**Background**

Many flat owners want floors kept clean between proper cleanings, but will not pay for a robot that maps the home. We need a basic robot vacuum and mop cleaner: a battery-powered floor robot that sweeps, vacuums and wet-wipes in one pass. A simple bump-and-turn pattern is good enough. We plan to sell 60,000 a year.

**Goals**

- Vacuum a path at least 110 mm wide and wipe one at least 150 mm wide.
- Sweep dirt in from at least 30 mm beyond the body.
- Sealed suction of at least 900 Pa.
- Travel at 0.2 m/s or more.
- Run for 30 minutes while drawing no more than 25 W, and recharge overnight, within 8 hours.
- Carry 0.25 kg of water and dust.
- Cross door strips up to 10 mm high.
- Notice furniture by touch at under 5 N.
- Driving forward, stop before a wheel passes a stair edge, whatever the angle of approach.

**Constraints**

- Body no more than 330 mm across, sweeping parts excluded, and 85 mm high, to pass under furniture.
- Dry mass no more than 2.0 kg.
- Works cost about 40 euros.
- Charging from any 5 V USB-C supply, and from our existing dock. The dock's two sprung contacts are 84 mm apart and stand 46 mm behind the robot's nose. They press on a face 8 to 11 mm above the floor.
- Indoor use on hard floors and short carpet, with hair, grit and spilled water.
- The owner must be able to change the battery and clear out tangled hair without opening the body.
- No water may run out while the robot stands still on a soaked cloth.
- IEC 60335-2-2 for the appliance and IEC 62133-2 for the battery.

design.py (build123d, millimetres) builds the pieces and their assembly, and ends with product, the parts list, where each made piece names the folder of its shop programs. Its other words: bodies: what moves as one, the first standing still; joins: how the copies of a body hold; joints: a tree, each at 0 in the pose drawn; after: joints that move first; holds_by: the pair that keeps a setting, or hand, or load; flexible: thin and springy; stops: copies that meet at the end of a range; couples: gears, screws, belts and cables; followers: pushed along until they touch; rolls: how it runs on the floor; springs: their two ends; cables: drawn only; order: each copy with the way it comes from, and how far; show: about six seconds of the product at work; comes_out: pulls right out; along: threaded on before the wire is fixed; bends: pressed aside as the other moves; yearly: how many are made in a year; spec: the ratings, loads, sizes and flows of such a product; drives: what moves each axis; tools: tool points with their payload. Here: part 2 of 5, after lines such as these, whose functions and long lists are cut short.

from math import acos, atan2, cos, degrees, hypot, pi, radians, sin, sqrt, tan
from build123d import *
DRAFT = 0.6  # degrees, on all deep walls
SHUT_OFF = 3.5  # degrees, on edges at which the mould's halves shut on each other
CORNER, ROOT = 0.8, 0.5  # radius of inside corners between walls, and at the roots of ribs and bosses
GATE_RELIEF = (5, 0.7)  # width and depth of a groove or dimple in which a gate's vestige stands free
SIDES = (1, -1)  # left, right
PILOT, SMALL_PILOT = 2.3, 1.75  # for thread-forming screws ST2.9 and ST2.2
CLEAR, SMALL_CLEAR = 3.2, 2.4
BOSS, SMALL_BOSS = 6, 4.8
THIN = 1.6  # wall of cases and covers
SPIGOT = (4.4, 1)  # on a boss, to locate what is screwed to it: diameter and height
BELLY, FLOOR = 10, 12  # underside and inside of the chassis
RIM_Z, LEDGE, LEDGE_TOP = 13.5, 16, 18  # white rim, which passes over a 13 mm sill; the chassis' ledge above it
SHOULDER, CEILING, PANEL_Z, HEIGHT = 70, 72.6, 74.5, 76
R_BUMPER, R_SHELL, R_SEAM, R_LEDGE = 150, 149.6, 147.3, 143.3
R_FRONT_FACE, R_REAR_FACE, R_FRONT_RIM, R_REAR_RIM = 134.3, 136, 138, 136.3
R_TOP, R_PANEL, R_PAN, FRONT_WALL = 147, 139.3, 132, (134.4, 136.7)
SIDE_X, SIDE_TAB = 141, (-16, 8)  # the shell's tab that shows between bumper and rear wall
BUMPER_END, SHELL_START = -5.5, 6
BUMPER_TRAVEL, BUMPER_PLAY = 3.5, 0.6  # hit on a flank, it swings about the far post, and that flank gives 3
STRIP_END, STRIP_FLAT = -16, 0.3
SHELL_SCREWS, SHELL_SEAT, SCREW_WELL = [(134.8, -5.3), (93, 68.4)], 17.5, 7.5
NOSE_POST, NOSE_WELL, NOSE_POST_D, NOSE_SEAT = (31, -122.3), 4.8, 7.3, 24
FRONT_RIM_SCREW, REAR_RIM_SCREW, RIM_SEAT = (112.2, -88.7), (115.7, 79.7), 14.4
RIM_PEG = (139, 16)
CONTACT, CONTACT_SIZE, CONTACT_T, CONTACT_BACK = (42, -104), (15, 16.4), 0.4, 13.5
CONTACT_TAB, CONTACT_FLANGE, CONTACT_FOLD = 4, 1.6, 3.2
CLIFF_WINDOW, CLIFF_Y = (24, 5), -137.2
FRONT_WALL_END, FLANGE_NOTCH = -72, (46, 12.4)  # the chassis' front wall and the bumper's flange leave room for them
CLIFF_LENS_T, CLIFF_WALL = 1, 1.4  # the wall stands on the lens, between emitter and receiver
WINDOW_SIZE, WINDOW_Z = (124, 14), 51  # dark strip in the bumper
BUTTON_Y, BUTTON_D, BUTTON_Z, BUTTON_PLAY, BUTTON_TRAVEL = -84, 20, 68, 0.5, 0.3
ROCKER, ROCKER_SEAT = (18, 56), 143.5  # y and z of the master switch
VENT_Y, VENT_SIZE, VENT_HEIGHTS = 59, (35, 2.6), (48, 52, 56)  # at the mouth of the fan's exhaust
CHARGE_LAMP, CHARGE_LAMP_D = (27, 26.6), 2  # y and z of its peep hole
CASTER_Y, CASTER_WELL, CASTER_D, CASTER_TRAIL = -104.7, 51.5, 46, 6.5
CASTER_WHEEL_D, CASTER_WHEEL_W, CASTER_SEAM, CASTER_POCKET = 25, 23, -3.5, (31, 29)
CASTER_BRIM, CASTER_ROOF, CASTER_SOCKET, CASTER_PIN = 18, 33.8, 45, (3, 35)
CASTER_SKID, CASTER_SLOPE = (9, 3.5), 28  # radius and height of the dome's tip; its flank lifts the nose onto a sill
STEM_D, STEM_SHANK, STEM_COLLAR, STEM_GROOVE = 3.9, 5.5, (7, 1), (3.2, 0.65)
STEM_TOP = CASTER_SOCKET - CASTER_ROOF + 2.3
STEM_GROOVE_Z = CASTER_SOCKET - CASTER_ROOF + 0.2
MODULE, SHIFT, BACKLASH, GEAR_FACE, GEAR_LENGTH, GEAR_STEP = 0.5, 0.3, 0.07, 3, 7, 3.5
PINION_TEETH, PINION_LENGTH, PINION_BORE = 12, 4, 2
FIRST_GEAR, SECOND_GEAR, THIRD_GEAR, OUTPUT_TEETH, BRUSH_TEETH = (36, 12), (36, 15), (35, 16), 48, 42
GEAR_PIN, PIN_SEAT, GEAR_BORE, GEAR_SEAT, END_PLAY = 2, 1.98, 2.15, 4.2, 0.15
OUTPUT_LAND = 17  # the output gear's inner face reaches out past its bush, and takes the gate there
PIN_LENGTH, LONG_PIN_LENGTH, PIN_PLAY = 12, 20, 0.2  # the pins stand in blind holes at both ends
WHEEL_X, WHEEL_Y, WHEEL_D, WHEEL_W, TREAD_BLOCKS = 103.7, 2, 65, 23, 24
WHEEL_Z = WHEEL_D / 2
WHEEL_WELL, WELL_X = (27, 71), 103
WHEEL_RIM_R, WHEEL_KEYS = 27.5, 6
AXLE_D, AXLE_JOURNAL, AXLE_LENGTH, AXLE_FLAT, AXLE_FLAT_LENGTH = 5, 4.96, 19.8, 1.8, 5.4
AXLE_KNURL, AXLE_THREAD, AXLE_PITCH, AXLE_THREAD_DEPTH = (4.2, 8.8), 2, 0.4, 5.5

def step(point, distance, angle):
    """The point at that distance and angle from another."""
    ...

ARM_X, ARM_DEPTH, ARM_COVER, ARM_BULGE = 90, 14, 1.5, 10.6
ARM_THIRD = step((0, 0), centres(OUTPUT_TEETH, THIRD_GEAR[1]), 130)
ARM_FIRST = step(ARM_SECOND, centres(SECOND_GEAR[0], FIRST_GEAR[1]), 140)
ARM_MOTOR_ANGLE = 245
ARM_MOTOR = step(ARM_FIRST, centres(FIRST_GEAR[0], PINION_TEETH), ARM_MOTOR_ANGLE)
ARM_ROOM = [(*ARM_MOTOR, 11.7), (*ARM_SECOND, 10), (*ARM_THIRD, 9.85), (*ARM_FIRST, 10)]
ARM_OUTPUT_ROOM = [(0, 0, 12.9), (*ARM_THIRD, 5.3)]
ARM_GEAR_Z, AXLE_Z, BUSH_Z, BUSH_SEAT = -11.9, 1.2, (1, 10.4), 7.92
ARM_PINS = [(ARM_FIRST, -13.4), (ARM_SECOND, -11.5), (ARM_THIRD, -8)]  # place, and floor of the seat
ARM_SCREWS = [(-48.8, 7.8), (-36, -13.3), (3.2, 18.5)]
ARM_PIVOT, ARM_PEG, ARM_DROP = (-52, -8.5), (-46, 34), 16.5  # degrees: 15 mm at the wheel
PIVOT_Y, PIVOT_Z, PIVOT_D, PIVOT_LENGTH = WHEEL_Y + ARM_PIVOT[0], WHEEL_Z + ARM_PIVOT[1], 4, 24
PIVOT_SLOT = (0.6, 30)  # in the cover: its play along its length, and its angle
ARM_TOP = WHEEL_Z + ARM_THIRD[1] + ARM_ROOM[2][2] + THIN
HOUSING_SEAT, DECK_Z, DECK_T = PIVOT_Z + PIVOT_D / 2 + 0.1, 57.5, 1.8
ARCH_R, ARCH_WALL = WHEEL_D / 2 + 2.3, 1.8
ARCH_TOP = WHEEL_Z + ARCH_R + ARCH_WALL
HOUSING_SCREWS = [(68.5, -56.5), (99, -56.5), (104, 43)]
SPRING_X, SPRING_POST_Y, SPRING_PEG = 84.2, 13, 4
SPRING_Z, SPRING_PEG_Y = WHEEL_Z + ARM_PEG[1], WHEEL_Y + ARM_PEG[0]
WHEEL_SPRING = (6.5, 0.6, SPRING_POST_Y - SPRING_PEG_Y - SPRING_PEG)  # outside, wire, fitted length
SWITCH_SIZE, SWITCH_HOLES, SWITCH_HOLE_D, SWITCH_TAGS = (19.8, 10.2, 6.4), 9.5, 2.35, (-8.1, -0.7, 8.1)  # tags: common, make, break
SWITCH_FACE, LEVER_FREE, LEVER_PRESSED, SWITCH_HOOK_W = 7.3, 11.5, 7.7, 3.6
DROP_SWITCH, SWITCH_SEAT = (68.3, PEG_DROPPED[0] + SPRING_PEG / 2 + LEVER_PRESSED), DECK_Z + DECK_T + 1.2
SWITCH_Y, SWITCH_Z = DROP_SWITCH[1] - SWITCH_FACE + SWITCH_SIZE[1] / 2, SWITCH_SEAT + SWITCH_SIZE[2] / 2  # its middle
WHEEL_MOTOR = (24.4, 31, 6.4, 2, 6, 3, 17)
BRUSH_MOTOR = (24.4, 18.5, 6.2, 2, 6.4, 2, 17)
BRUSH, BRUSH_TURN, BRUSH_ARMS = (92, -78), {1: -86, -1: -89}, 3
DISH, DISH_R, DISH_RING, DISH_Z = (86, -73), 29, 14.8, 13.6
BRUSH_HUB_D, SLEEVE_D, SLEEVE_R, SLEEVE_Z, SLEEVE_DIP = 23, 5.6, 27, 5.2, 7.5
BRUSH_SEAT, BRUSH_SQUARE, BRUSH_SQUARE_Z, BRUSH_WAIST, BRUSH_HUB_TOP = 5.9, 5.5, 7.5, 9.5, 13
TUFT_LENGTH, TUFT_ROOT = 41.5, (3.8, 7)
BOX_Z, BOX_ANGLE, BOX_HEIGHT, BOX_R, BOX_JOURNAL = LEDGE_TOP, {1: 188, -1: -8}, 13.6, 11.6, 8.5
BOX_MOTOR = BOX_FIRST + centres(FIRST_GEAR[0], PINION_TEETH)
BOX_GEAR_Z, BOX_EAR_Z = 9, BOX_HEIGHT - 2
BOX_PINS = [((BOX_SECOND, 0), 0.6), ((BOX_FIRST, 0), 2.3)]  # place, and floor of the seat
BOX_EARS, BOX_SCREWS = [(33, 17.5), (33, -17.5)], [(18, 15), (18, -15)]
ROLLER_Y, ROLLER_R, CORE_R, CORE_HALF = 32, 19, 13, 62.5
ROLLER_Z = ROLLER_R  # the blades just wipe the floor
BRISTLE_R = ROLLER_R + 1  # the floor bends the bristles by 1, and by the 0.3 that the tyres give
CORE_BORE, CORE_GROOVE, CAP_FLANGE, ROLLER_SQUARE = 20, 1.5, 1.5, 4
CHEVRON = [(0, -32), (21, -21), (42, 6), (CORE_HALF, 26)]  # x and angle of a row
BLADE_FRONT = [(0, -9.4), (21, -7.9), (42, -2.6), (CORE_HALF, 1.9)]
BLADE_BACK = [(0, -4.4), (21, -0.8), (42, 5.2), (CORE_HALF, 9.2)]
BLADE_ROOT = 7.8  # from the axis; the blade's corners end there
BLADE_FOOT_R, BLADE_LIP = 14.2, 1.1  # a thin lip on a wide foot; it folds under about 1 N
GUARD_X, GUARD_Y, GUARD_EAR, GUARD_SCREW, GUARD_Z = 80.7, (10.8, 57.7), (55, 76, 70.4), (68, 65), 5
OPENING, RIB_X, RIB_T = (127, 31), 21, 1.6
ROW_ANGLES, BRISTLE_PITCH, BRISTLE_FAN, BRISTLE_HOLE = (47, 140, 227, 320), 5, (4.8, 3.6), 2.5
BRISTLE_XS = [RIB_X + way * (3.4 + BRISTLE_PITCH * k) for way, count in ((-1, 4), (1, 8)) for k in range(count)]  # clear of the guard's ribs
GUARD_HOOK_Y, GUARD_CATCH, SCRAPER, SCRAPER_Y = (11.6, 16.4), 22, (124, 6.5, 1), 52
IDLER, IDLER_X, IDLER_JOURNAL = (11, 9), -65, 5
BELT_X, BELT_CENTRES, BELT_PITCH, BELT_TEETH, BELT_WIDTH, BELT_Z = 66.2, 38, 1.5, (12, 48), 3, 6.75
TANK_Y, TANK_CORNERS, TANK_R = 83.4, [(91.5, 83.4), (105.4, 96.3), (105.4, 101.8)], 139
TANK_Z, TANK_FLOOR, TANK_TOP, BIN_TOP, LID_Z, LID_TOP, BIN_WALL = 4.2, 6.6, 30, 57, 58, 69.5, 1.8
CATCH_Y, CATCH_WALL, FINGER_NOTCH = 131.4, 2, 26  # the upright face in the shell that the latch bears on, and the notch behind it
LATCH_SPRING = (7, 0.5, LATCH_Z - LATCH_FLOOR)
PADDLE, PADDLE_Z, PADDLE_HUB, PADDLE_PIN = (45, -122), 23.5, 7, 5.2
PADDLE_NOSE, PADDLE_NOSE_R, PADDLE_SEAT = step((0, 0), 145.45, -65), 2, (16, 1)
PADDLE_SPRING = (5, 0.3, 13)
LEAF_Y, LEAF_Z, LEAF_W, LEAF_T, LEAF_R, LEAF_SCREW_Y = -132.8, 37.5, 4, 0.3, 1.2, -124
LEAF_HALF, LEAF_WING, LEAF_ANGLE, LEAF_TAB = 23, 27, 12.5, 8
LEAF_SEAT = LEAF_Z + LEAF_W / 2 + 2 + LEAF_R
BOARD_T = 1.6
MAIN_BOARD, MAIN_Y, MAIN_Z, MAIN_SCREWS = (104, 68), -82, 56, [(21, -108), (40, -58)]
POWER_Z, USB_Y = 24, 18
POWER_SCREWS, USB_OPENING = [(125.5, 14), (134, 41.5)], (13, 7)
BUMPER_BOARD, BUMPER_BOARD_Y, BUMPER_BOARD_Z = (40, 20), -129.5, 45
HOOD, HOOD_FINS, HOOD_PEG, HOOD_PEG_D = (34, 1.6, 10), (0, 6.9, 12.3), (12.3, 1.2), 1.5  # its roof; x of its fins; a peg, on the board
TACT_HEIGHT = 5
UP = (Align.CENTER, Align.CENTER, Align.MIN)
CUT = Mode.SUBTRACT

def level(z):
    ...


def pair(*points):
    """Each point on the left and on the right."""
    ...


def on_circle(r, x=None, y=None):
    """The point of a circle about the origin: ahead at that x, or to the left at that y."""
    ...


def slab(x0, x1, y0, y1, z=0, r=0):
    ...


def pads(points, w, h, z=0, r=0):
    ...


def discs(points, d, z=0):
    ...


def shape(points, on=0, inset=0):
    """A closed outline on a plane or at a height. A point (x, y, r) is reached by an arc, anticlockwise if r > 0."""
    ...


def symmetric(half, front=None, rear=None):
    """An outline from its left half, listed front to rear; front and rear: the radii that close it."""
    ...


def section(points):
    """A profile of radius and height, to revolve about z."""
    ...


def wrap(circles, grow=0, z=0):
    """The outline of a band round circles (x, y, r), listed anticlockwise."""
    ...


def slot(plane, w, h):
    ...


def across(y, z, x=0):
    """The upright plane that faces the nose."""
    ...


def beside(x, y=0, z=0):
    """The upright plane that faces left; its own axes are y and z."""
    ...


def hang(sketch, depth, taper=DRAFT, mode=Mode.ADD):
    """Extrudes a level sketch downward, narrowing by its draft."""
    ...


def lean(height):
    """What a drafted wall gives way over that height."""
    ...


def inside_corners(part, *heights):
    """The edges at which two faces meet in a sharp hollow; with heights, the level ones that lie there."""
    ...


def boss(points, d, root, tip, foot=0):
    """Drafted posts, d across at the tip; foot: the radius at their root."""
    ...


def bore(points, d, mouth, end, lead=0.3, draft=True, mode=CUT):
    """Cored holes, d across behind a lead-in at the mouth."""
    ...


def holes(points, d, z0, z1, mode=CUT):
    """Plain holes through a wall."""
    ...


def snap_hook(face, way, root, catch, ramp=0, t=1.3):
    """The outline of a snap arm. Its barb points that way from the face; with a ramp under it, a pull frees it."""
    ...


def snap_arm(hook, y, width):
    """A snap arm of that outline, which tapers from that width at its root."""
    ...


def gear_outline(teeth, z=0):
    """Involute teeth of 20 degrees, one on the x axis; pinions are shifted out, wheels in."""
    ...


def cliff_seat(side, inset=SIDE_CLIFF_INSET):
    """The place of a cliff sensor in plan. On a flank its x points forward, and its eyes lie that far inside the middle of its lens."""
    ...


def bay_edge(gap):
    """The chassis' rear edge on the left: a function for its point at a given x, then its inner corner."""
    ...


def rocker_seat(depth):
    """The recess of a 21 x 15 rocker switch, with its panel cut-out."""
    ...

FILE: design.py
def make_top_shell():
    drop = SHOULDER - RIM_Z
    inside = R_SEAM + 0.15
    with BuildPart() as shell:
        # Rear side walls
        revolve(section([(inside, RIM_Z), (R_SHELL - 1.3, RIM_Z), (R_SHELL - 0.55, RIM_Z + 0.75, 0.75), (R_SHELL, SHOULDER),
                         (R_TOP - 0.6, SHOULDER + 1.8, 4), (R_TOP - 2, SHOULDER + 1), (inside - 0.56, SHOULDER - 2)]))
        extrude(slab(-160, 160, -160, SHELL_START + lean(drop), RIM_Z), amount=drop + 3, taper=DRAFT, mode=CUT)
        extrude(slab(-TANK_CORNERS[2][0] - 1.1, TANK_CORNERS[2][0] + 1.1, 50, 160, RIM_Z), amount=drop + 3, taper=DRAFT, mode=CUT)
        # Crown, with the panel's recess
        revolve(section([(0, CEILING), (R_TOP - 4.8, CEILING), (R_TOP - 2.2, SHOULDER, -2.6), (R_TOP, SHOULDER),
                         (R_TOP - 0.03, SHOULDER + 1.2), (R_TOP - 5, HEIGHT, 5),
                         (R_PANEL + 0.3, HEIGHT), (R_PANEL + 0.3, PANEL_Z), (0, PANEL_Z)]))
        bore([(0, 0)], GATE_RELIEF[0] + 1, PANEL_Z, PANEL_Z - GATE_RELIEF[1])  # under the panel's sprue
        for side in SIDES:  # tabs behind the bumper's ends
            hang(shape([(side * x, y) for x, y in [(SIDE_X - 0.6, SIDE_TAB[0]), (SIDE_X + 2.5, SIDE_TAB[0]),
                                                   (SIDE_X + 3.6, SHELL_START - 0.2), (R_SEAM + 0.7, SHELL_START - 0.2),
                                                   (R_SEAM + 0.7, SIDE_TAB[1] + 0.6), (SIDE_X - 0.2, SIDE_TAB[1] + 0.6)]], SHOULDER),
                 SHOULDER - LEDGE - 0.2, taper=0.55)
            extrude(shape([(side * x, y) for x, y in [(SIDE_X - 0.6, SIDE_TAB[0]), (SIDE_X + 2.5, SIDE_TAB[0]), (SIDE_X + 3.6, SHELL_START - 0.2),
                                                      (SIDE_X + 4.2, SIDE_TAB[1] + 0.6), (SIDE_X - 0.2, SIDE_TAB[1] + 0.6)]], SHOULDER),
                    amount=CEILING - SHOULDER + 0.1)
        # Hollow screw towers, ribs over cartridge, wheel housings and bumper board, the bumper's upper stops, button collar
        hang(pads(pair((SIDE_X - 1.6, SHELL_SCREWS[0][1])), 4, 6.6, CEILING), CEILING - SHELL_SEAT - 2.5)
        for points, tip, pilot in ((pair(*SHELL_SCREWS), SHELL_SEAT + 2, PILOT), (pair(NOSE_POST), NOSE_SEAT + 2, SMALL_PILOT)):
            boss(points, 7.6, CEILING, tip)
            bore(points, 5.8, PANEL_Z, tip + 10.5, lead=0)
            bore(points, pilot, tip, tip + 8.7)
        extrude(pads(pair((50, 95)), 1.4, 76, LID_TOP + 0.3), amount=CEILING - LID_TOP - 0.3)
        hang(pads(pair((WELL_X, WHEEL_Y)), WHEEL_WELL[0], 1.4, CEILING), CEILING - ARCH_TOP - 0.2)
        hang(pads(pair((BUMPER_BOARD[0] / 2 - 4, BUMPER_BOARD_Y)), 1.4, 6, CEILING), CEILING - BUMPER_BOARD_Z - BUMPER_BOARD[1] - 0.1)
        stop = on_circle(bumper_face(LID_TOP - 6)[0], 24.7)[1] + BUMPER_TRAVEL + 0.05
        hang(pads(pair((24, stop + 4)), 1.4, 8, CEILING), CEILING - LID_TOP + 6)
        boss([(0, BUTTON_Y)], BUTTON_D + 3.4, CEILING, BUTTON_Z + BUTTON_PLAY)
        bore([(0, BUTTON_Y)], BUTTON_D + 0.5, BUTTON_Z + BUTTON_PLAY, PANEL_Z)
        # Walled notch for a finger on the latch, which catches on the front wall
        collar = FINGER_NOTCH / 2 + CATCH_WALL
        hang(slab(-collar, collar, CATCH_Y, R_TOP - 2, CEILING, 1.5), CEILING - SHOULDER)
        extrude(slab(-collar, collar, CATCH_Y, R_PANEL + 1.5, PANEL_Z, 1.5), amount=HEIGHT - PANEL_Z)
        hang(slab(-FINGER_NOTCH / 2, FINGER_NOTCH / 2, CATCH_Y + CATCH_WALL, 160, HEIGHT, 2), HEIGHT - SHOULDER, mode=CUT)
        # Recessed seat of the master switch, charging port and lamp, and exhaust slots
        hang(shape([(-ROCKER_SEAT + 1.8, SIDE_TAB[1] - 1), (-ROCKER_SEAT + 1.8, ROCKER[0] + 10), (-145.6, ROCKER[0] + 10),
                    (-147.8, SIDE_TAB[1] - 1)], SHOULDER + 0.5),
             SHOULDER - ROCKER[1] + 14)
        add(rocker_seat(8), mode=CUT)
        extrude(slot(beside(R_SHELL + 1, USB_Y, POWER_Z + BOARD_T + 1.6), *USB_OPENING), amount=-6, mode=CUT)
        extrude(beside(R_SHELL, *CHARGE_LAMP) * discs([(0, 0)], CHARGE_LAMP_D), amount=-6, mode=CUT)
        for z in VENT_HEIGHTS:
            extrude(slot(beside(-R_SHELL, VENT_Y, z), *VENT_SIZE), amount=30, mode=CUT)
    return shell.part


def make_top_panel():
    with BuildPart() as panel:
        Cylinder(R_PANEL, HEIGHT - PANEL_Z, align=UP)
        holes([(0, BUTTON_Y)], BUTTON_D + 0.6, 0, HEIGHT - PANEL_Z)
        notch = FINGER_NOTCH / 2 + CATCH_WALL + 0.3
        extrude(slab(-notch, notch, CATCH_Y - 0.3, 160, 0, 1.8), amount=HEIGHT - PANEL_Z, mode=CUT)
        chamfer(panel.edges().group_by(Axis.Z)[-1], 0.3)
    return panel.part


def make_button():
    r, top, foot = BUTTON_D / 2, HEIGHT - BUTTON_Z, MAIN_Z + BOARD_T + TACT_HEIGHT - BUTTON_Z
    with BuildPart() as button:
        revolve(section([(0, foot), (1.6, foot), (1.8, top - 2), (r - 1.7, top - 2), (r - 1.5, -1.2), (r + 1.6, -1.2), (r + 1.6, 0), (r, 0),
                         (r - 0.1, top - 0.5), (r - 0.6, top), (r - 2, top), (0, top - 0.4)]))
    return button.part


def make_rear_rim(side):
    edge, _ = bay_edge(0.3)
    end = TANK_CORNERS[2][0] + 0.5
    half = [on_circle(R_REAR_RIM, y=2.8), on_circle(R_SEAM - 0.2, y=SHELL_START),
            (end, -on_circle(R_SEAM - 0.2, end)[1], R_SEAM - 0.2), edge(end), edge(100.6)]
    with BuildPart() as rim:
        extrude(shape([(*half[0], -R_REAR_RIM), *half[1:]], RIM_Z), amount=LEDGE - RIM_Z)
        chamfer(rim.edges().group_by(Axis.Z)[0], 0.3)
        boss([RIM_PEG], 2.8, LEDGE, LEDGE_TOP)
        holes([REAR_RIM_SCREW], 5.8, RIM_Z, RIM_SEAT)
        holes([REAR_RIM_SCREW], CLEAR, RIM_SEAT, LEDGE)
        if side < 0:
            mirror(about=Plane.YZ, mode=Mode.REPLACE)
    return rim.part


def make_left_rim():
    return make_rear_rim(1)


def make_right_rim():
    return make_rear_rim(-1)


# Bumper

def bumper_face(z):
    """Inside and outside radius of the bumper's wall."""
    return R_SEAM + 0.1 + (z - LEDGE_TOP) * 0.0096, R_BUMPER - (z - LEDGE_TOP) * 0.0096


def make_bumper():
    top, flange_r, flange_top = LID_TOP, 140.5, LEDGE_TOP + 2
    inner, outer = bumper_face(top - 1)
    x, y = NOSE_POST
    with BuildPart() as bumper:
        revolve(section([(R_SEAM + 0.1, RIM_Z), (R_BUMPER - 1.3, RIM_Z), (R_BUMPER - 0.04, RIM_Z + 1.3, 1.3),
                         (R_BUMPER, LEDGE_TOP), (outer, top - 1), (outer - 1, top, 1),
                         (inner, top), (bumper_face(flange_top)[0], flange_top), (flange_r, flange_top), (flange_r, LEDGE_TOP), (R_SEAM, LEDGE_TOP)]))
        fillet(inside_corners(bumper, flange_top), CORNER)
        hang(slab(-160, 160, BUMPER_END - lean(top - LEDGE_TOP), 160, top), top - LEDGE_TOP, mode=CUT)
        extrude(slab(-160, 160, BUMPER_END - lean(LEDGE_TOP - RIM_Z), 160, RIM_Z), amount=LEDGE_TOP - RIM_Z, taper=DRAFT, mode=CUT)
        # The flange rides on the chassis' ledge; it stops short of the shell's tabs and the cliff sensors
        extrude(shape(symmetric([on_circle(R_SEAM - 0.3, y=SIDE_TAB[0] - 6), on_circle(R_SEAM - 0.3, y=0)]), LEDGE_TOP), amount=2 + CORNER, mode=CUT)
        extrude(shape(symmetric([on_circle(R_SEAM - 0.3, x - 6), (x - 6, -130)], front=R_SEAM - 0.3), LEDGE_TOP), amount=2 + CORNER, mode=CUT)
        for side in SIDES:
            extrude(cliff_seat(side) * pads([(0, 0)], *FLANGE_NOTCH, LEDGE_TOP, 1), amount=2, mode=CUT)
        # Slotted arms, and bosses for the lower strip
        with BuildSketch(level(LEDGE_TOP)):
            with Locations(*pair((x, (y - 140.5) / 2))):
                Rectangle(12, 140.5 + y)
            with Locations(*pair(NOSE_POST)):
                Circle(6)
            with Locations(*pair((x, y - BUMPER_TRAVEL / 2))):
                SlotOverall(BUMPER_TRAVEL + NOSE_POST_D + 0.25, NOSE_POST_D + 0.2 + BUMPER_PLAY, rotation=90, mode=CUT)
        extrude(amount=2)
        boss(pair(FRONT_RIM_SCREW), BOSS - 0.2, LEDGE_TOP, LEDGE + 10)
        boss(pair(FRONT_RIM_SCREW), BOSS - 0.1, LEDGE_TOP, LEDGE - 0.3)
        bore(pair(FRONT_RIM_SCREW), PILOT, LEDGE - 0.3, LEDGE + 8.7)
        extrude(slot(across(-120, WINDOW_Z), *WINDOW_SIZE), amount=40, mode=CUT)
    return bumper.part


def make_bumper_strip():
    outer = R_SEAM - 0.2
    half = [(18, -142.5), (21.3, -140.3, 4), (23, -136.6), on_circle(R_FRONT_RIM, 24.5), (*on_circle(R_FRONT_RIM, y=STRIP_END), R_FRONT_RIM)]
    inner = symmetric(half)
    with BuildPart() as strip:
        with BuildSketch(level(RIM_Z)):
            Circle(outer)
            add(shape(inner), mode=CUT)
            add(slab(-20, 20, -R_BUMPER, STRIP_FLAT - outer), mode=CUT)  # a flat for the gate
            add(shape(symmetric([(half[-1][0], STRIP_END), (R_BUMPER, BUMPER_END - 1.5), (R_BUMPER, R_BUMPER)])), mode=CUT)
        extrude(amount=LEDGE - 0.3 - RIM_Z)
        chamfer(strip.edges().group_by(Axis.Z)[0], 0.3)
        holes(pair(FRONT_RIM_SCREW), 5.8, RIM_Z, RIM_SEAT)
        holes(pair(FRONT_RIM_SCREW), CLEAR, RIM_SEAT, LEDGE)
    return strip.part


def window_shell(inside, outside):
    """A ring that follows the bumper's wall, from behind its inner face to its inner or outer face."""
    heights = (WINDOW_Z - 12, WINDOW_Z + 12)
    return section([(bumper_face(z)[0] - inside, z) for z in heights] + [(bumper_face(z)[outside], z) for z in heights[::-1]])


def make_bumper_window():
    with BuildPart() as pane:
        revolve(window_shell(0.5, 1))
        extrude(slot(across(-120, WINDOW_Z), WINDOW_SIZE[0] - 0.3, WINDOW_SIZE[1] - 0.3), amount=40, mode=Mode.INTERSECT)
    with BuildPart() as window:
        revolve(window_shell(1.2, 0))
        extrude(slot(across(-120, WINDOW_Z), WINDOW_SIZE[0] + 4, WINDOW_SIZE[1] + 4), amount=40, mode=Mode.INTERSECT)
        add(pane.part)
    return window.part


def make_cliff_lens():
    with BuildPart() as lens:
        extrude(pads([(0, 0)], CLIFF_WINDOW[0] - 0.9, CLIFF_WINDOW[1] - 0.2, 0, 0.5), amount=CLIFF_LENS_T)  # its ends leave room for the gate
    return lens.part


def make_sensor_hood():
    """A black roof with fins between the bumper board's emitters and receivers. Its origin is the middle of the board's face."""
    (w, roof, depth), (_, y) = HOOD, HOOD_PEG
    with BuildPart() as hood:
        with BuildSketch():
            add(pads([(0, y)], w, roof))
            add(pads([(x, y - 4.6) for x in {side * x for x in HOOD_FINS for side in SIDES}], 1.4, 9.2))
        extrude(amount=depth, taper=DRAFT)
        boss(pair(HOOD_PEG), HOOD_PEG_D, 0, -BOARD_T)
    return hood.part


def make_paddle():
    nose = (PADDLE_NOSE[0] - PADDLE[0], PADDLE_NOSE[1] - PADDLE[1])
    x, y = PADDLE_SEAT
    with BuildPart() as paddle:
        with BuildSketch(level(-1.5)):
            add(wrap([(0, 0, 3.2), (*nose, PADDLE_NOSE_R)]))
            add(shape([(0, -2), (nose[0], nose[1] + 1), (x + 3, y - 3), (x + 3, y), (x + 1.5, y),
                       (x + 1.2, y + 2.5), (x - 1.2, y + 2.5), (x - 1.5, y), (0, y)]))
            add(shape([(-1.5, 0), (1.5, 0), (1.5, 15), (2.5, 16), (2.5, 22), (-2.5, 22), (-2.5, 16), (-1.5, 15)]))  # flag
        extrude(amount=3)
        for way in SIDES:
            boss([(0, 0)], PADDLE_PIN + 3, 0, way * PADDLE_HUB / 2)
        for way in SIDES:
            bore([(0, 0)], PADDLE_PIN + 0.45, way * PADDLE_HUB / 2, 0)
    return paddle.part


def make_bumper_spring():
    """A bow of spring strip; its origin is the middle of its rear face, the wings lean toward -y."""
    outer = LEAF_R + LEAF_T
    centre = (LEAF_HALF, -outer)
    back, front = step(centre, outer, 90 - LEAF_ANGLE), step(centre, LEAF_R, 90 - LEAF_ANGLE)
    half = [(LEAF_HALF, -LEAF_T), (*front, -LEAF_R), step(front, LEAF_WING, -LEAF_ANGLE),
            step(back, LEAF_WING, -LEAF_ANGLE), back, (LEAF_HALF, 0, outer)]
    top, reach = LEAF_SEAT - LEAF_Z, LEAF_SCREW_Y - LEAF_Y
    with BuildPart() as leaf:
        extrude(shape(symmetric(half)), amount=LEAF_W / 2, both=True)
        extrude(shape([(-LEAF_T, 0), (0, 0), (0, top - LEAF_R), (LEAF_R, top, -LEAF_R), (reach + 3.5, top), (reach + 3.5, top + LEAF_T),
                       (LEAF_R, top + LEAF_T), (-LEAF_T, top - LEAF_R, outer)], beside(0)), amount=LEAF_TAB / 2, both=True)
        holes([(0, reach)], SMALL_CLEAR, top, top + LEAF_T)
    return leaf.part


def make_contact(folded=True):
    """A charging pad; its two tabs are folded over inside the chassis. The origin lies on the belly."""
    t, half = CONTACT_T, CONTACT_SIZE[0] / 2
    seat = CONTACT_BACK - BELLY
    fold = [(half, seat - t), (half + t, seat, -t), (half + t + CONTACT_FOLD, seat), (half + t + CONTACT_FOLD, seat + t),
            (half + t, seat + t), (half - t, seat - t, 2 * t)]
    straight = seat - t + 0.75 * pi * t + CONTACT_FOLD
    with BuildPart() as pad:
        extrude(shape(symmetric([(half - 2 * t, -t), (half, t, 2 * t), (half, CONTACT_FLANGE - t),
                                 (half - t, CONTACT_FLANGE - t), (half - t, t), (half - 2 * t, 0, -t)]),
                      Plane.XZ), amount=CONTACT_SIZE[1] / 2, both=True)
        extrude(shape([(half - t, t), (half, t), *(fold if folded else [(half, straight), (half - t, straight)])], Plane.XZ),
                amount=CONTACT_TAB / 2, both=True)
        mirror(about=Plane.YZ)
    return pad.part


# Caster

def caster_dome(inset, top):
    """The swivel's underside, a cone that is rounded off into its wall; set in, the room inside."""
    (tip, z), r, slope = CASTER_SKID, CASTER_D / 2 - inset, radians(CASTER_SLOPE)
    blend, tip, z = 4 - inset, tip - inset * tan(slope / 2), z + inset
    shoulder = r - 0.1 - blend * (1 - sin(slope))
    rise = z + (shoulder - tip) * tan(slope)
    return section([(0, z), (tip, z), (shoulder, rise), (r - 0.1, rise + blend * cos(slope), blend), (r, CASTER_BRIM),
                    *([(r - 0.3, top)] if top > CASTER_BRIM else []), (0, top)])

def make_caster_swivel():
    """Its origin is on the swivel axis, on the floor."""
    r, brim, roof, foot = CASTER_D / 2, CASTER_BRIM, CASTER_WHEEL_D + 1.2, CASTER_SKID[1]
    w, length = CASTER_POCKET
    top = CASTER_ROOF - STEM_COLLAR[1]
    middle = [(0, CASTER_TRAIL - 1.3)]
    with BuildPart() as hood:
        extrude(pads(middle, w + 4, length + 4, foot, 14.2), amount=roof + THIN - foot, taper=DRAFT)
        revolve(caster_dome(0.9, top), mode=Mode.INTERSECT)
    with BuildPart() as rim:  # sunk, so that no lip stands out of the dome
        extrude(pads(middle, w + 3.4, length + 3.4, foot, 13.9), amount=brim - foot - 4, taper=DRAFT)
        add(Pos(0, 0, 0.4) * revolve(caster_dome(0, brim), mode=Mode.PRIVATE), mode=CUT)
    with BuildPart() as swivel:
        revolve(caster_dome(0, brim))
        revolve(caster_dome(1.8, brim), mode=CUT)
        # Pocket of the roller
        add(hood.part)
        add(rim.part, mode=CUT)
        extrude(pads(middle, w + 0.2, length + 0.2, foot, 12.3), amount=roof - foot, taper=DRAFT, mode=CUT)
        boss([(0, 0)], 8, roof + THIN, top)
        fillet(inside_corners(swivel, roof, roof + THIN), CORNER)
        bore([(0, 0)], STEM_D - 0.06, top, top - STEM_SHANK - 0.1, draft=False)
        with BuildSketch(beside(0, CASTER_TRAIL, CASTER_WHEEL_D / 2)):
            Circle(CASTER_PIN[0] / 2)
        extrude(amount=r, both=True, mode=CUT)
    return swivel.part


def caster_barrel(end, seam):
    """Outside of a half of the caster's roller, from its seam at z = 0 to its end."""
    r = CASTER_WHEEL_D / 2
    return [(r - 0.4, 0), (r, 0.4), (r - seam, end - 3), (r - seam - 3.2, end, 3.4), (2.6, end), (2.5, end + 3.3), (1.62, end + 3.3)]


def make_caster_roller():
    end, r = CASTER_WHEEL_W / 2 - CASTER_SEAM, CASTER_WHEEL_D / 2
    with BuildPart() as roller:
        revolve(section([*caster_barrel(end, 1.2), (1.8, 0), (3.1, 0), (3.3, end - 1.8), (r - 4.4, end - 1.8),
                         (r - 3, end - 3.2), (r - 2, 2.5), (r - 2, 0)]))
    return roller.part


def make_caster_cap():
    end, r = CASTER_WHEEL_W / 2 + CASTER_SEAM, CASTER_WHEEL_D / 2
    with BuildPart() as cap:
        revolve(section([*caster_barrel(end, 0.9), (1.72, 1), (3, 1), (3.1, end - 1.8), (r - 4.4, end - 1.8), (r - 3.3, end - 3), (r - 3.2, -2.3),
                         (r - 2.25, -2.3), (r - 1.98, -2), (r - 1.98, 0)]))
    return cap.part


def make_caster_stem():
    """Its origin is on the collar's upper face, which carries the robot."""
    r, (collar, thick), (groove, width) = STEM_D / 2, STEM_COLLAR, STEM_GROOVE
    foot = -thick - STEM_SHANK
    with BuildPart() as stem:
        revolve(section([(0, foot), (r - 0.3, foot), (r, foot + 0.5), (r, -thick), (collar / 2, -thick), (collar / 2, 0), (r, 0), (r, STEM_GROOVE_Z),
                         (groove / 2, STEM_GROOVE_Z), (groove / 2, STEM_GROOVE_Z + width), (r, STEM_GROOVE_Z + width),
                         (r, STEM_TOP - 0.5), (r - 0.3, STEM_TOP), (0, STEM_TOP)]))
    return stem.part


# Gears

def cluster(teeth):
    """A wheel with the next stage's pinion on its face."""
    with BuildPart() as gear:
        extrude(gear_outline(teeth[0]), amount=GEAR_FACE)
        extrude(gear_outline(teeth[1], GEAR_FACE), amount=GEAR_LENGTH - GEAR_FACE)
        bore([(0, 0)], GEAR_BORE, 0, GEAR_LENGTH, draft=False)
    return gear.part


def make_first_gear():
    return cluster(FIRST_GEAR)


def make_second_gear():
    return cluster(SECOND_GEAR)


def make_third_gear():
    neck, length = 10, 15.2  # the neck carries the pinion into the hollow wheel
    with BuildPart() as gear:
        extrude(gear_outline(THIRD_GEAR[0]), amount=GEAR_FACE)
        boss([(0, 0)], 9.5, GEAR_FACE, neck)
        extrude(gear_outline(THIRD_GEAR[1], neck), amount=length - neck)
        bore([(0, 0)], GEAR_BORE, length, neck, draft=False)
        bore([(0, 0)], GEAR_BORE + 0.14, GEAR_FACE, neck, lead=0)
        bore([(0, 0)], GEAR_BORE + 0.2, 0, GEAR_FACE)
    return gear.part


def make_output_gear():
    with BuildPart() as gear:
        extrude(gear_outline(OUTPUT_TEETH, 0.4), amount=4.2)
        boss([(0, 0)], OUTPUT_LAND, 0.4, 0)
        boss([(0, 0)], 9, 4.6, 5)
        with BuildSketch(level(2.4)):
            Circle(9.4)
            Circle(4.5, mode=CUT)
        extrude(amount=2.2, mode=CUT)
        bore([(0, 0)], AXLE_D - 0.08, 5, 0, draft=False)
    return gear.part


def make_brush_gear():
    """The side brush's output gear, with its journal and square shaft."""
    foot, shoulder, wheel = BRUSH_SQUARE_Z - BOX_Z, BRUSH_HUB_TOP - BOX_Z, BOX_GEAR_Z - GEAR_STEP - GEAR_FACE
    with BuildPart() as gear:
        extrude(gear_outline(BRUSH_TEETH, wheel), amount=GEAR_FACE)
        boss([(0, 0)], BOX_JOURNAL + 2.5, wheel, THIN + END_PLAY)
        boss([(0, 0)], BOX_JOURNAL - 0.1, wheel, shoulder)
        hang(pads([(0, 0)], BRUSH_SQUARE, BRUSH_SQUARE, shoulder, 0.5), shoulder - foot)
        boss([(0, 0)], 3.9, wheel + GEAR_FACE, BOX_HEIGHT - END_PLAY)
        bore([(0, 0)], PILOT, foot, wheel + 1)
    return gear.part


def make_pinion():
    with BuildPart() as pinion:
        extrude(gear_outline(PINION_TEETH), amount=PINION_LENGTH)
        bore([(0, 0)], PINION_BORE, PINION_LENGTH, 0, lead=0.2, draft=False)
    return pinion.part


# Wheel module

def arm_screws():
    """The two screws of a wheel motor, clear of the first gear."""
    return [step(ARM_MOTOR, way * WHEEL_MOTOR[6] / 2, ARM_MOTOR_ANGLE + 90) for way in SIDES]


def arm_ears(z):
    """Webs from the gear room to its screws and its pivot."""
    with BuildSketch(level(z)) as sketch:
        for point, room in zip(ARM_SCREWS, (ARM_ROOM[0], ARM_ROOM[0], ARM_ROOM[2])):
            add(wrap([(*point, SMALL_BOSS / 2 + 0.2), (*room[:2], 6)]))
        add(wrap([(*ARM_PIVOT, 4.7), (*ARM_MOTOR, 9)]))
    return sketch.sketch


def gear_case(side):
    floor = THIN - ARM_DEPTH
    with BuildPart() as case:
        hang(wrap(ARM_ROOM, THIN), ARM_DEPTH)
        hang(arm_ears(0), 2.5, taper=1)
        extrude(wrap([(*ARM_PEG, 3), (*ARM_FIRST, 7)], z=-2.5), amount=2.5)  # horn for the spring
        boss([ARM_PEG], SPRING_PEG, -2.5, -ARM_DEPTH)  # its end works the drop switch
        boss(ARM_SCREWS, SMALL_BOSS, -2.5, -6.8)
        boss([ARM_PIVOT], 8.4, -2.5, -ARM_DEPTH)
        hang(wrap([(*ARM_PIVOT, 1.2), (*ARM_MOTOR, 1.2)], z=-2.5), ARM_DEPTH - 2.5)  # ties the pivot's boss to the wall
        # The seat of the inner bush is a spigot in the cover
        extrude(wrap(ARM_OUTPUT_ROOM, -0.1), amount=THIN, taper=3)
        revolve(section([(0, THIN), (5.7, THIN), (5.5, BUSH_Z[0] + 3.8), (0, BUSH_Z[0] + 3.8)]))
        hang(wrap(ARM_ROOM), -floor, mode=CUT)
        fillet(inside_corners(case, floor), CORNER)
        extrude(wrap(ARM_ROOM), amount=5, taper=-DRAFT, mode=CUT)
        bore([(0, 0)], BUSH_SEAT, BUSH_Z[0] + 3.8, BUSH_Z[0], lead=0.9, draft=False)
        holes([(0, 0)], 6, 0, BUSH_Z[0])
        for k, (pin, foot) in enumerate(ARM_PINS):
            face = ARM_GEAR_Z + k * GEAR_STEP - END_PLAY
            boss([pin], GEAR_SEAT, floor, face)
            bore([pin], PIN_SEAT, face, foot, lead=0.2, draft=False)
        bore([ARM_THIRD], 1.8, -ARM_DEPTH, ARM_PINS[2][1] - 1.2, lead=0)  # cores the tall boss
        holes([ARM_MOTOR], WHEEL_MOTOR[2] + 0.1, -ARM_DEPTH, floor)
        holes(arm_screws(), CLEAR, -ARM_DEPTH, floor)
        bore(ARM_SCREWS, SMALL_PILOT, 0, -5.7)
        bore([ARM_PIVOT], PIVOT_D + 0.3, 0, -ARM_DEPTH + 3.2)
        bore([ARM_PIVOT], PIVOT_D - 0.04, -ARM_DEPTH, -ARM_DEPTH + 3.2, draft=False)
        if side < 0:
            mirror(about=Plane.XZ, mode=Mode.REPLACE)
    return case.part


def gear_cover(side):
    end = BUSH_Z[1] + 4
    with BuildPart() as cover:
        extrude(wrap(ARM_ROOM, THIN), amount=ARM_COVER)
        extrude(arm_ears(0), amount=ARM_COVER)
        extrude(wrap(ARM_OUTPUT_ROOM, THIN + 0.1), amount=ARM_BULGE + THIN, taper=DRAFT)
        boss([(0, 0)], 11, ARM_BULGE, end + 1)
        boss([ARM_THIRD], 5, ARM_BULGE, 13.6)
        extrude(wrap(ARM_OUTPUT_ROOM, 0.08), amount=ARM_BULGE, taper=DRAFT, mode=CUT)
        fillet(inside_corners(cover, ARM_BULGE), ROOT)
        bore([(0, 0)], BUSH_SEAT, ARM_BULGE, end, draft=False)
        holes([(0, 0)], 6, end, end + 1)
        for k, (pin, foot) in enumerate(ARM_PINS[:2]):
            face = ARM_GEAR_Z + k * GEAR_STEP + GEAR_LENGTH + END_PLAY
            boss([pin], GEAR_SEAT, 0, face)
            bore([pin], GEAR_PIN + 0.1, face, foot + PIN_LENGTH + PIN_PLAY)
        bore([ARM_THIRD], GEAR_PIN + 0.08, ARM_BULGE, ARM_PINS[2][1] + LONG_PIN_LENGTH + PIN_PLAY)
        holes(ARM_SCREWS, SMALL_CLEAR, 0, ARM_COVER)
        with BuildSketch():  # the pivot pin only clocks the cover: its slot points at the gear pins
            with Locations(ARM_PIVOT):
                SlotCenterToCenter(PIVOT_SLOT[0], PIVOT_D + 0.05, rotation=PIVOT_SLOT[1])
        extrude(amount=ARM_COVER, mode=CUT)
        if side < 0:
            mirror(about=Plane.XZ, mode=Mode.REPLACE)
    return cover.part


def make_left_gear_case():
    return gear_case(1)


def make_right_gear_case():
    return gear_case(-1)


def make_left_gear_cover():
    return gear_cover(1)


def make_right_gear_cover():
    return gear_cover(-1)


def make_axle():
    r, journal = AXLE_D / 2, AXLE_JOURNAL / 2
    with BuildPart() as axle:
        revolve(section([(0, 0), (journal - 0.3, 0), (journal, 0.3), (journal, AXLE_KNURL[0]), (r, AXLE_KNURL[0]),
                         (r, AXLE_KNURL[1]), (journal, AXLE_KNURL[1]),
                         (journal, AXLE_LENGTH - 0.3), (journal - 0.3, AXLE_LENGTH), (0, AXLE_LENGTH)]))
        extrude(pads(pair((AXLE_FLAT + 1, 0)), 2, AXLE_D, AXLE_LENGTH - AXLE_FLAT_LENGTH), amount=AXLE_FLAT_LENGTH, mode=CUT)
        holes([(0, 0)], AXLE_THREAD, AXLE_LENGTH - AXLE_THREAD_DEPTH, AXLE_LENGTH)
        tip, drill = AXLE_LENGTH - AXLE_THREAD_DEPTH - 1.5, (AXLE_THREAD - AXLE_PITCH) / 2
        revolve(section([(0, tip - 0.5), (drill, tip), (drill, AXLE_LENGTH), (0, AXLE_LENGTH)]), mode=CUT)
    return axle.part


HUB_SEAT = ARM_X + AXLE_Z + AXLE_LENGTH - (WHEEL_X - WHEEL_W / 2)  # where the axle's end bears, from the wheel's inner face
HUB_FLANGE, KEY_LENGTH = WHEEL_W - 1.4, 12


def wheel_keys():
    """Ribs on the rim that carry the torque into the tyre."""
    with BuildSketch(level(HUB_FLANGE)) as sketch:
        with PolarLocations(WHEEL_RIM_R, WHEEL_KEYS):
            Circle(1.1)
    return sketch.sketch


def make_wheel_hub():
    r, web = WHEEL_RIM_R, HUB_SEAT + THIN
    mouth = HUB_SEAT - AXLE_FLAT_LENGTH + 0.3
    with BuildPart() as hub:
        revolve(section([(r - 1.6, 0), (r - 0.2, 0), (r + 0.05, HUB_FLANGE), (r + 1.5, HUB_FLANGE),
                         (r + 1.5, WHEEL_W), (r - 1.7, WHEEL_W), (r - 1.9, web),
                         (0, web), (0, mouth), (4.6, mouth), (4.7, HUB_SEAT), (r - 1.85, HUB_SEAT)]))
        fillet(inside_corners(hub, HUB_SEAT, web), CORNER)
        hang(wheel_keys(), KEY_LENGTH)
        with BuildSketch(level(web)):
            with PolarLocations(r / 2 + 1, WHEEL_KEYS):
                Rectangle(r - 5.4, 1.2)
            Circle(4.6)
            Circle(3.2, mode=CUT)
        extrude(amount=WHEEL_W - web)
        with BuildSketch(level(mouth)):
            Circle(AXLE_D / 2 + 0.03)
            Rectangle(2 * AXLE_FLAT + 0.1, 2 * AXLE_D, mode=Mode.INTERSECT)
        extrude(amount=HUB_SEAT - mouth, mode=CUT)
        holes([(0, 0)], AXLE_THREAD + 0.3, HUB_SEAT, web)
    return hub.part


def make_tyre():
    r, rim, band, groove = WHEEL_D / 2, WHEEL_RIM_R, 2.5, 1.4
    middle = WHEEL_W / 2
    with BuildPart() as tyre:
        revolve(section([(rim - 0.2, 0), (r - 1.4, 0), (r - 0.6, 0.8), (r - 0.4, middle - band), (r, middle - band),
                         (r, middle + band), (r - 0.4, middle + band),
                         (r - 0.6, WHEEL_W - 0.8), (r - 1.4, WHEEL_W), (rim + 1.5, WHEEL_W), (rim + 1.5, HUB_FLANGE), (rim + 0.05, HUB_FLANGE)]))
        with BuildSketch():  # gaps between straight lugs, which hook on the edge of a door strip
            with PolarLocations(r, TREAD_BLOCKS, 180 / TREAD_BLOCKS):
                Rectangle(2 * (0.4 + groove), 2.9)
        extrude(amount=WHEEL_W, mode=CUT)
        hang(wheel_keys(), KEY_LENGTH, mode=CUT)
    return tyre.part


def wheel_arch(grow):
    """The room round a wheel; grown, the outside of its housing."""
    r, x0, x1 = ARCH_R + grow, WELL_X - WHEEL_WELL[0] / 2 - grow, WELL_X + WHEEL_WELL[0] / 2 + 1.2 + grow
    root = HOUSING_SEAT if grow else FLOOR
    plan = slab(x0, x1, WHEEL_Y - r - 0.4, WHEEL_Y + r + 0.4, root)
    with BuildPart() as arch:
        extrude(plan, amount=WHEEL_Z + r - root, taper=DRAFT)
        fillet(arch.edges().group_by(Axis.Z)[-1].filter_by(Axis.X), r - 1.5)
        fillet(arch.edges() - arch.edges().group_by(Axis.Z)[0] - arch.edges().filter_by(Axis.X), CORNER + grow)
        if grow:  # the skirt narrows again, from the feet down to the floor
            skirt = extrude(plan, amount=root - FLOOR, taper=DRAFT, mode=Mode.PRIVATE)
            add(skirt.fillet(CORNER + grow, skirt.edges().group_by(Axis.Z)[1]).mirror(level(root)))
    return arch.part


ARM_SPAN = ARM_X - ARM_DEPTH - 0.4, ARM_X + ARM_COVER + 2.1  # with its screw heads


def arm_room():
    """Where the arm swings, under the housing's deck."""
    give = (DECK_Z - FLOOR) * tan(radians(SHUT_OFF))
    with BuildPart() as room:
        extrude(slab(52, ARM_SPAN[1] + give, -46, WHEEL_Y + 17 + give, FLOOR), amount=DECK_Z - FLOOR, taper=SHUT_OFF)
    return room.part


def switch_hook(way):
    return snap_hook(DROP_SWITCH[0] - way * (SWITCH_SIZE[0] / 2 + 0.25), way, DECK_Z + DECK_T, SWITCH_SEAT + SWITCH_SIZE[2] + 0.1, t=1.6)


def wheel_housing(side):
    inboard, outboard = ARM_SPAN
    (x0, front), (x1, _), (x2, rear) = HOUSING_SCREWS
    (x, y), length, deck = DROP_SWITCH, SWITCH_SIZE[0], DECK_Z + DECK_T
    pegs = [(x + way * SWITCH_HOLES / 2, y) for way in SIDES]
    with BuildPart() as housing:
        add(wheel_arch(ARCH_WALL))
        # Apron that caps the pivot pin, and the rear foot
        extrude(shape([(x0 - 3.5, front - 5.8), (x1 + 6, front - 5.8), (x1 + 6, WHEEL_Y - 35.5),
                       (outboard, WHEEL_Y - 35.5), (outboard, PIVOT_Y - 5.5),
                       (inboard, PIVOT_Y - 5.5), (inboard, PIVOT_Y + 4), (x0 - 3.5, PIVOT_Y + 4)], HOUSING_SEAT), amount=2.4)
        extrude(slab(x0 - 3, x1 + 3.5, front - 5.4, front - 3.4, HOUSING_SEAT + 2.4), amount=6, taper=1)
        extrude(slab(x2 - 4.5, x2 + 4.5, WHEEL_Y + 35.5, rear + 3.8, HOUSING_SEAT), amount=2.4)
        fillet(inside_corners(housing, HOUSING_SEAT + 2.4).filter_by(Axis.X).sort_by(Axis.Y)[1:], ROOT)
        add(wheel_arch(0), mode=CUT)
        add(arm_room(), mode=CUT)
        extrude(slab(ARM_X - 4, ARM_X + 0.6, -30, -24.8, DECK_Z), amount=3, mode=CUT)  # clears the horn
        # Deck over the arm: its upper stop, the spring's post, and the pegs and hooks of the switch
        extrude(slab(ARM_X - 18, ARM_X - 1.2, y + 2, SPRING_POST_Y + 4, DECK_Z), amount=DECK_T)
        extrude(slab(x - length / 2 - 2.5, x + length / 2 + 2.5, y - 6, y + 10, DECK_Z), amount=DECK_T)
        extrude(slab(ARM_X - 4, ARM_X - 1.5, WHEEL_Y + ARM_THIRD[0] - 1, WHEEL_Y + ARM_THIRD[0] + 3, ARM_TOP), amount=DECK_Z - ARM_TOP)
        boss([(SPRING_X, SPRING_POST_Y)], SPRING_PEG, deck, SPRING_Z + 4, CORNER)
        boss(pegs, SMALL_BOSS, deck, SWITCH_SEAT)
        boss(pegs, SWITCH_HOLE_D - 0.15, SWITCH_SEAT, SWITCH_SEAT + 3)
        extrude(pads([(x + way * (length / 2 - 0.75), SWITCH_Y) for way in SIDES], 2, SWITCH_HOOK_W, DECK_Z), amount=DECK_T, mode=CUT)
        for way in SIDES:
            add(snap_arm(switch_hook(way), SWITCH_Y, SWITCH_HOOK_W))
        holes(HOUSING_SCREWS, CLEAR, HOUSING_SEAT, HOUSING_SEAT + 2.4)
        bore(HOUSING_SCREWS[::2], SPIGOT[0] + 0.2, HOUSING_SEAT, HOUSING_SEAT + SPIGOT[1] + 0.1, lead=0.2)
        if side < 0:
            mirror(about=Plane.YZ, mode=Mode.REPLACE)
    return housing.part


def make_left_wheel_housing():
    return wheel_housing(1)


def make_right_wheel_housing():
    return wheel_housing(-1)


def coil(outside, wire, length):
    with BuildPart() as spring:
        Cylinder(outside / 2, length, align=UP)
        Hole(outside / 2 - wire)
    return spring.part


def make_wheel_spring():
    return coil(*WHEEL_SPRING)


def make_paddle_spring():
    return coil(*PADDLE_SPRING)


def make_latch_spring():
    return coil(*LATCH_SPRING)


# Side brushes

BOX_ROOM = [(0, 0, BOX_R), (BOX_MOTOR, 0, BOX_R)]


def box_ears(points, r, z):
    with BuildSketch(level(z)) as sketch:
        for x, y in points:
            add(wrap([(x, y, r), (x, y / 2, r + 1)]))
    return sketch.sketch


def make_brush_case():
    with BuildPart() as case:
        hang(wrap(BOX_ROOM, THIN, BOX_HEIGHT), BOX_HEIGHT)
        extrude(box_ears(BOX_EARS, 3.6, BOX_EAR_Z), amount=BOX_HEIGHT - BOX_EAR_Z)
        hang(box_ears(BOX_SCREWS, SMALL_BOSS / 2, BOX_HEIGHT), 6.8)
        hang(wrap(BOX_ROOM, 0, BOX_HEIGHT), BOX_HEIGHT - THIN, mode=CUT)
        fillet(inside_corners(case, THIN), CORNER)
        boss([(0, 0)], BOX_JOURNAL + 3.7, 0, DISH_Z + 0.4 - BOX_Z)  # pilot in the chassis, and plain bearing
        bore([(0, 0)], BOX_JOURNAL + 0.25, THIN, DISH_Z + 0.4 - BOX_Z)
        for k, (pin, foot) in enumerate(BOX_PINS):
            face = BOX_GEAR_Z + k * GEAR_STEP - GEAR_LENGTH - END_PLAY
            boss([pin], GEAR_SEAT, THIN, face)
            bore([pin], PIN_SEAT, face, foot, lead=0.2, draft=False)
        holes(BOX_EARS, CLEAR, BOX_EAR_Z, BOX_HEIGHT)
        bore(BOX_SCREWS, SMALL_PILOT, BOX_HEIGHT, BOX_HEIGHT - 5.5)
    return case.part


def make_brush_lid():
    with BuildPart() as lid:
        extrude(wrap(BOX_ROOM, THIN), amount=THIN)
        extrude(box_ears(BOX_SCREWS, SMALL_BOSS / 2, 0), amount=THIN)
        with BuildSketch(level(-0.8)):  # spigot
            add(wrap(BOX_ROOM, -0.1))
            add(wrap(BOX_ROOM, -1.1), mode=CUT)
            add(slab(BOX_MOTOR - 4, BOX_MOTOR + 4, -BOX_R, BOX_R), mode=CUT)
        extrude(amount=0.8)
        boss([(0, 0)], 6.8, 0, -4)
        bore([(0, 0)], 4.15, -4, 0)
        bore([(0, 0)], 2.8, 0, 0.65, lead=0)  # clears the vestige of the gear's gate
        for k, (pin, foot) in enumerate(BOX_PINS):
            face = BOX_GEAR_Z + k * GEAR_STEP + END_PLAY - BOX_HEIGHT
            boss([pin], GEAR_SEAT, 0, face)
            bore([pin], GEAR_PIN + 0.1, face, foot + PIN_LENGTH + PIN_PLAY - BOX_HEIGHT)
        holes([(BOX_MOTOR, 0)], BRUSH_MOTOR[2] + 0.1, 0, THIN)
        holes([(BOX_MOTOR, way * BRUSH_MOTOR[6] / 2) for way in SIDES] + BOX_SCREWS, SMALL_CLEAR, 0, THIN)
    return lid.part


def sleeve_mouth(k):
    """The plane of a sleeve's end; its normal runs out along the tuft."""
    turn, dip = radians(360 * k / BRUSH_ARMS), radians(SLEEVE_DIP)
    return Plane((SLEEVE_R * cos(turn), SLEEVE_R * sin(turn), SLEEVE_Z), x_dir=(-sin(turn), cos(turn), 0),
                 z_dir=(cos(dip) * cos(turn), cos(dip) * sin(turn), -sin(dip)))


def make_brush_hub():
    r = BRUSH_HUB_D / 2
    with BuildPart() as hub:
        revolve(section([(CLEAR / 2, BRUSH_SEAT), (4.4, BRUSH_SEAT), (4.8, 3.2), (6.2, 3.2), (r, BRUSH_WAIST, 7),
                         (r - 0.1, BRUSH_HUB_TOP - 0.4), (r - 2, BRUSH_HUB_TOP - 0.4),
                         (r - 2.1, 10.8), (5.8, 10.8), (5.7, BRUSH_HUB_TOP - 0.2), (CLEAR / 2, BRUSH_HUB_TOP - 0.2)]))
        for k in range(BRUSH_ARMS):
            with BuildSketch(sleeve_mouth(k)):
                Circle(SLEEVE_D / 2)
            extrude(amount=7 - SLEEVE_R)
            with BuildSketch(sleeve_mouth(k)):
                Circle(TUFT_ROOT[0] / 2)
            extrude(amount=-TUFT_ROOT[1], mode=CUT)
        hang(pads([(0, 0)], BRUSH_SQUARE + 0.1, BRUSH_SQUARE + 0.1, BRUSH_HUB_TOP), BRUSH_HUB_TOP - BRUSH_SQUARE_Z, mode=CUT)
    return hub.part


def make_tuft():
    """Nylon bristles that fan out along z from a fused root, bent up by the floor."""
    pitch, spread = 0.55, 6.2
    bent = TUFT_LENGTH * tan(radians(SLEEVE_DIP)) - SLEEVE_Z + 2.5 * pitch
    with BuildPart() as tuft:
        with Locations((0, 0, -TUFT_ROOT[1])):
            Cylinder(TUFT_ROOT[0] / 2, TUFT_ROOT[1], align=UP)
        for row, (count, stagger) in enumerate(((3, 0.7), (5, -1.3), (5, 0), (5, 1.3), (3, -0.7))):
            for k in range(count):
                x, y = (k - (count - 1) / 2) * pitch, (row - 2) * pitch
                tip = x * spread + stagger
                loft([pads([(x, y)], 0.45, 0.45), pads([(tip, y + bent)], 0.9, 0.45, sqrt(TUFT_LENGTH ** 2 - tip ** 2))], ruled=True)
    return tuft.part


# Main roller; its origin is the middle of its axis

def chevron(z, inset=0):
    """The plan of a blade."""
    with BuildSketch(level(z)) as sketch:
        with BuildLine():
            front = Spline([(-x, y + inset) for x, y in BLADE_FRONT[:0:-1]] + [(x, y + inset) for x, y in BLADE_FRONT])
            left, right = (Spline([(side * x, y - inset) for x, y in BLADE_BACK]) for side in SIDES)
            Line(front @ 1, left @ 1)
            Line(front @ 0, right @ 1)
        make_face()
    return sketch.sketch


def blade_lip(z):
    """The plan of the thin lip along a blade's rear edge."""
    with BuildSketch(level(z)) as sketch:
        with BuildLine():
            for side in SIDES:
                rear, front = (Spline([(side * x, y - 0.3 - shift) for x, y in BLADE_BACK]) for shift in (0, BLADE_LIP))
                Line(rear @ 1, front @ 1)
        make_face()
    return sketch.sketch


def rod(r, half):
    return Solid.make_cylinder(r, 2 * half, beside(-half))


def core_blank():
    """The core as moulded."""
    with BuildPart() as grooves:
        extrude(chevron(-CORE_R, -0.05), amount=CORE_R - 2)
        add(rod(CORE_R - CORE_GROOVE, CORE_HALF), mode=CUT)
    with BuildPart() as core:
        half = [(0, 0), (1, 0), (1, CORE_BORE / 2 - lean(CORE_HALF)), (CORE_HALF - 0.4, CORE_BORE / 2),
                (CORE_HALF, CORE_BORE / 2 + 0.3), (CORE_HALF, CORE_R)]
        revolve(shape(symmetric(half[1:])), Axis.X)
        with Locations(Rot(0, 0, 0), Rot(180, 0, 0)):
            add(grooves.part, mode=CUT)
        extrude(pads(pair((CORE_HALF, 0)), 5, 2 * CORE_R + 2, -1.5), amount=3, mode=CUT)  # notches for the caps' dogs
    return core.part


def make_roller_core():
    drill = Solid.make_cylinder(BRISTLE_HOLE / 2, CORE_R - CORE_BORE / 2 + 3, level(-CORE_R - 1))
    with BuildPart() as core:
        add(core_blank())
        with Locations(*bristle_places()):  # tuft holes
            add(drill, mode=CUT)
    return core.part


def make_roller_blade():
    with BuildPart() as foot:
        extrude(chevron(-ROLLER_R), amount=ROLLER_R - BLADE_ROOT)
        add(rod(BLADE_FOOT_R, CORE_HALF + 1), mode=Mode.INTERSECT)
    with BuildPart() as blade:
        extrude(blade_lip(-ROLLER_R - 1), amount=ROLLER_R - BLADE_ROOT, dir=(0, 0, 1))
        add(rod(ROLLER_R, CORE_HALF + 1), mode=Mode.INTERSECT)
        add(foot.part)
        add(rod(CORE_R - CORE_GROOVE, CORE_HALF + 1), mode=CUT)
        for side in SIDES:  # the guard's ribs pass through these notches
            revolve(slab(side * RIB_X - RIB_T, side * RIB_X + RIB_T, CORE_R + 0.8, ROLLER_R + 1), Axis.X, mode=CUT)
    return blade.part


def row_angle(x):
    for (x0, a0), (x1, a1) in zip(CHEVRON, CHEVRON[1:]):
        if abs(x) <= x1:
            return a0 + (a1 - a0) * (abs(x) - x0) / (x1 - x0)


def bristle_places():
    """The tufts of four chevron rows, in pairs left and right; each points down its own z."""
    return [Pos(side * x, 0, 0) * Rot(turn + row_angle(x), 0, 0) for turn in ROW_ANGLES for x in BRISTLE_XS for side in SIDES]


def make_roller_tuft():
    """Nylon bristles, folded round a wire staple that bites into the wall of their hole. Free, they stand straight out to BRISTLE_R."""
    root, free, tip = BRISTLE_HOLE + 0.04, BRISTLE_R - CORE_R, sqrt(ROLLER_Z ** 2 - (BRISTLE_FAN[1] / 2) ** 2)
    lag = degrees(acos((tip ** 2 + CORE_R ** 2 - free ** 2) / (2 * tip * CORE_R)))
    with BuildPart() as tuft:
        with BuildSketch(Plane.XY.rotated((-lag, 0, 0)).offset(-tip)):
            Ellipse(BRISTLE_FAN[0] / 2, BRISTLE_FAN[1] / 2)
        with BuildSketch(level(-CORE_R)):
            Circle(root / 2)
        loft(ruled=True)
        extrude(discs([(0, 0)], root, -CORE_R), amount=CORE_R - CORE_BORE / 2 - 0.2)
    return tuft.part


def roller_cap(drive):
    """A plug with a hair shield; its origin is on the core's end."""
    r, plug = CORE_BORE / 2, 7
    with BuildPart() as cap:
        revolve(section([(0, 0), (r - 1.6, 0), (r - 1.5, -plug), (r - 0.4, -plug), (r - lean(plug) - 0.05, 0.5 - plug),
                         (r - 0.05, 0), (CORE_R + 1.5, 0),
                         (CORE_R + 1.5, CAP_FLANGE), (0, CAP_FLANGE)]))
        fillet(inside_corners(cap, 0).sort_by(SortBy.RADIUS)[0], CORNER)
        fillet(inside_corners(cap, 0), 0.3)  # lies in the lead-in of the core
        extrude(pads([(0, way * (r + 1.2)) for way in SIDES], 2.8, 3.2, -2.3), amount=2.3)
        if drive:
            boss([(0, 0)], 6, CAP_FLANGE, BELT_X - CORE_HALF - 0.3)
            extrude(pads([(0, 0)], ROLLER_SQUARE, ROLLER_SQUARE, BELT_X - CORE_HALF - 0.3, 0.5), amount=4.9, taper=DRAFT)
        else:
            boss([(0, 0)], IDLER_JOURNAL - 0.1, CAP_FLANGE, -IDLER_X - CORE_HALF + IDLER[1] - 1.7)
        fillet(inside_corners(cap, CAP_FLANGE), CORNER)
        bore([(0, 0)], 2.4, 0, CAP_FLANGE + 1, lead=0)
    return cap.part


def make_drive_cap():
    return roller_cap(True)


def make_idler_cap():
    return roller_cap(False)


def make_idler_block():
    w, length = IDLER
    with BuildPart() as block:
        extrude(pads([(0, 0)], w + 0.1, w + 0.1, 0, 2.5), amount=length, taper=DRAFT)
        bore([(0, 0)], IDLER_JOURNAL + 0.25, 0, length - 1.5, lead=0.5)
    return block.part


def about_roller(x0, x1, r, cone=0.25, corner=0):
    """The section of a drum on the roller's axis whose ends lean in."""
    with BuildSketch(level(ROLLER_Z)) as drum:
        add(shape([(x0, ROLLER_Y), (x1, ROLLER_Y), (x1 - cone, ROLLER_Y + r), (x0 + cone, ROLLER_Y + r)]))
        if corner:
            fillet(drum.vertices().group_by(Axis.Y)[-1], corner)
    return drum.sketch


def guard_rib(low, high):
    """An arc under the roller, from bar to bar."""
    (y0, z0, r0), (y1, z1, r1) = low, high
    return [(ROLLER_Y - y0, z0), (ROLLER_Y + y0, z0, r0), (ROLLER_Y + y1, z1), (ROLLER_Y - y1, z1, -r1)]


def guard_hook(side):
    return snap_hook(side * (GUARD_X - 0.05), side, FLOOR, GUARD_CATCH - 0.1, ramp=0.7)
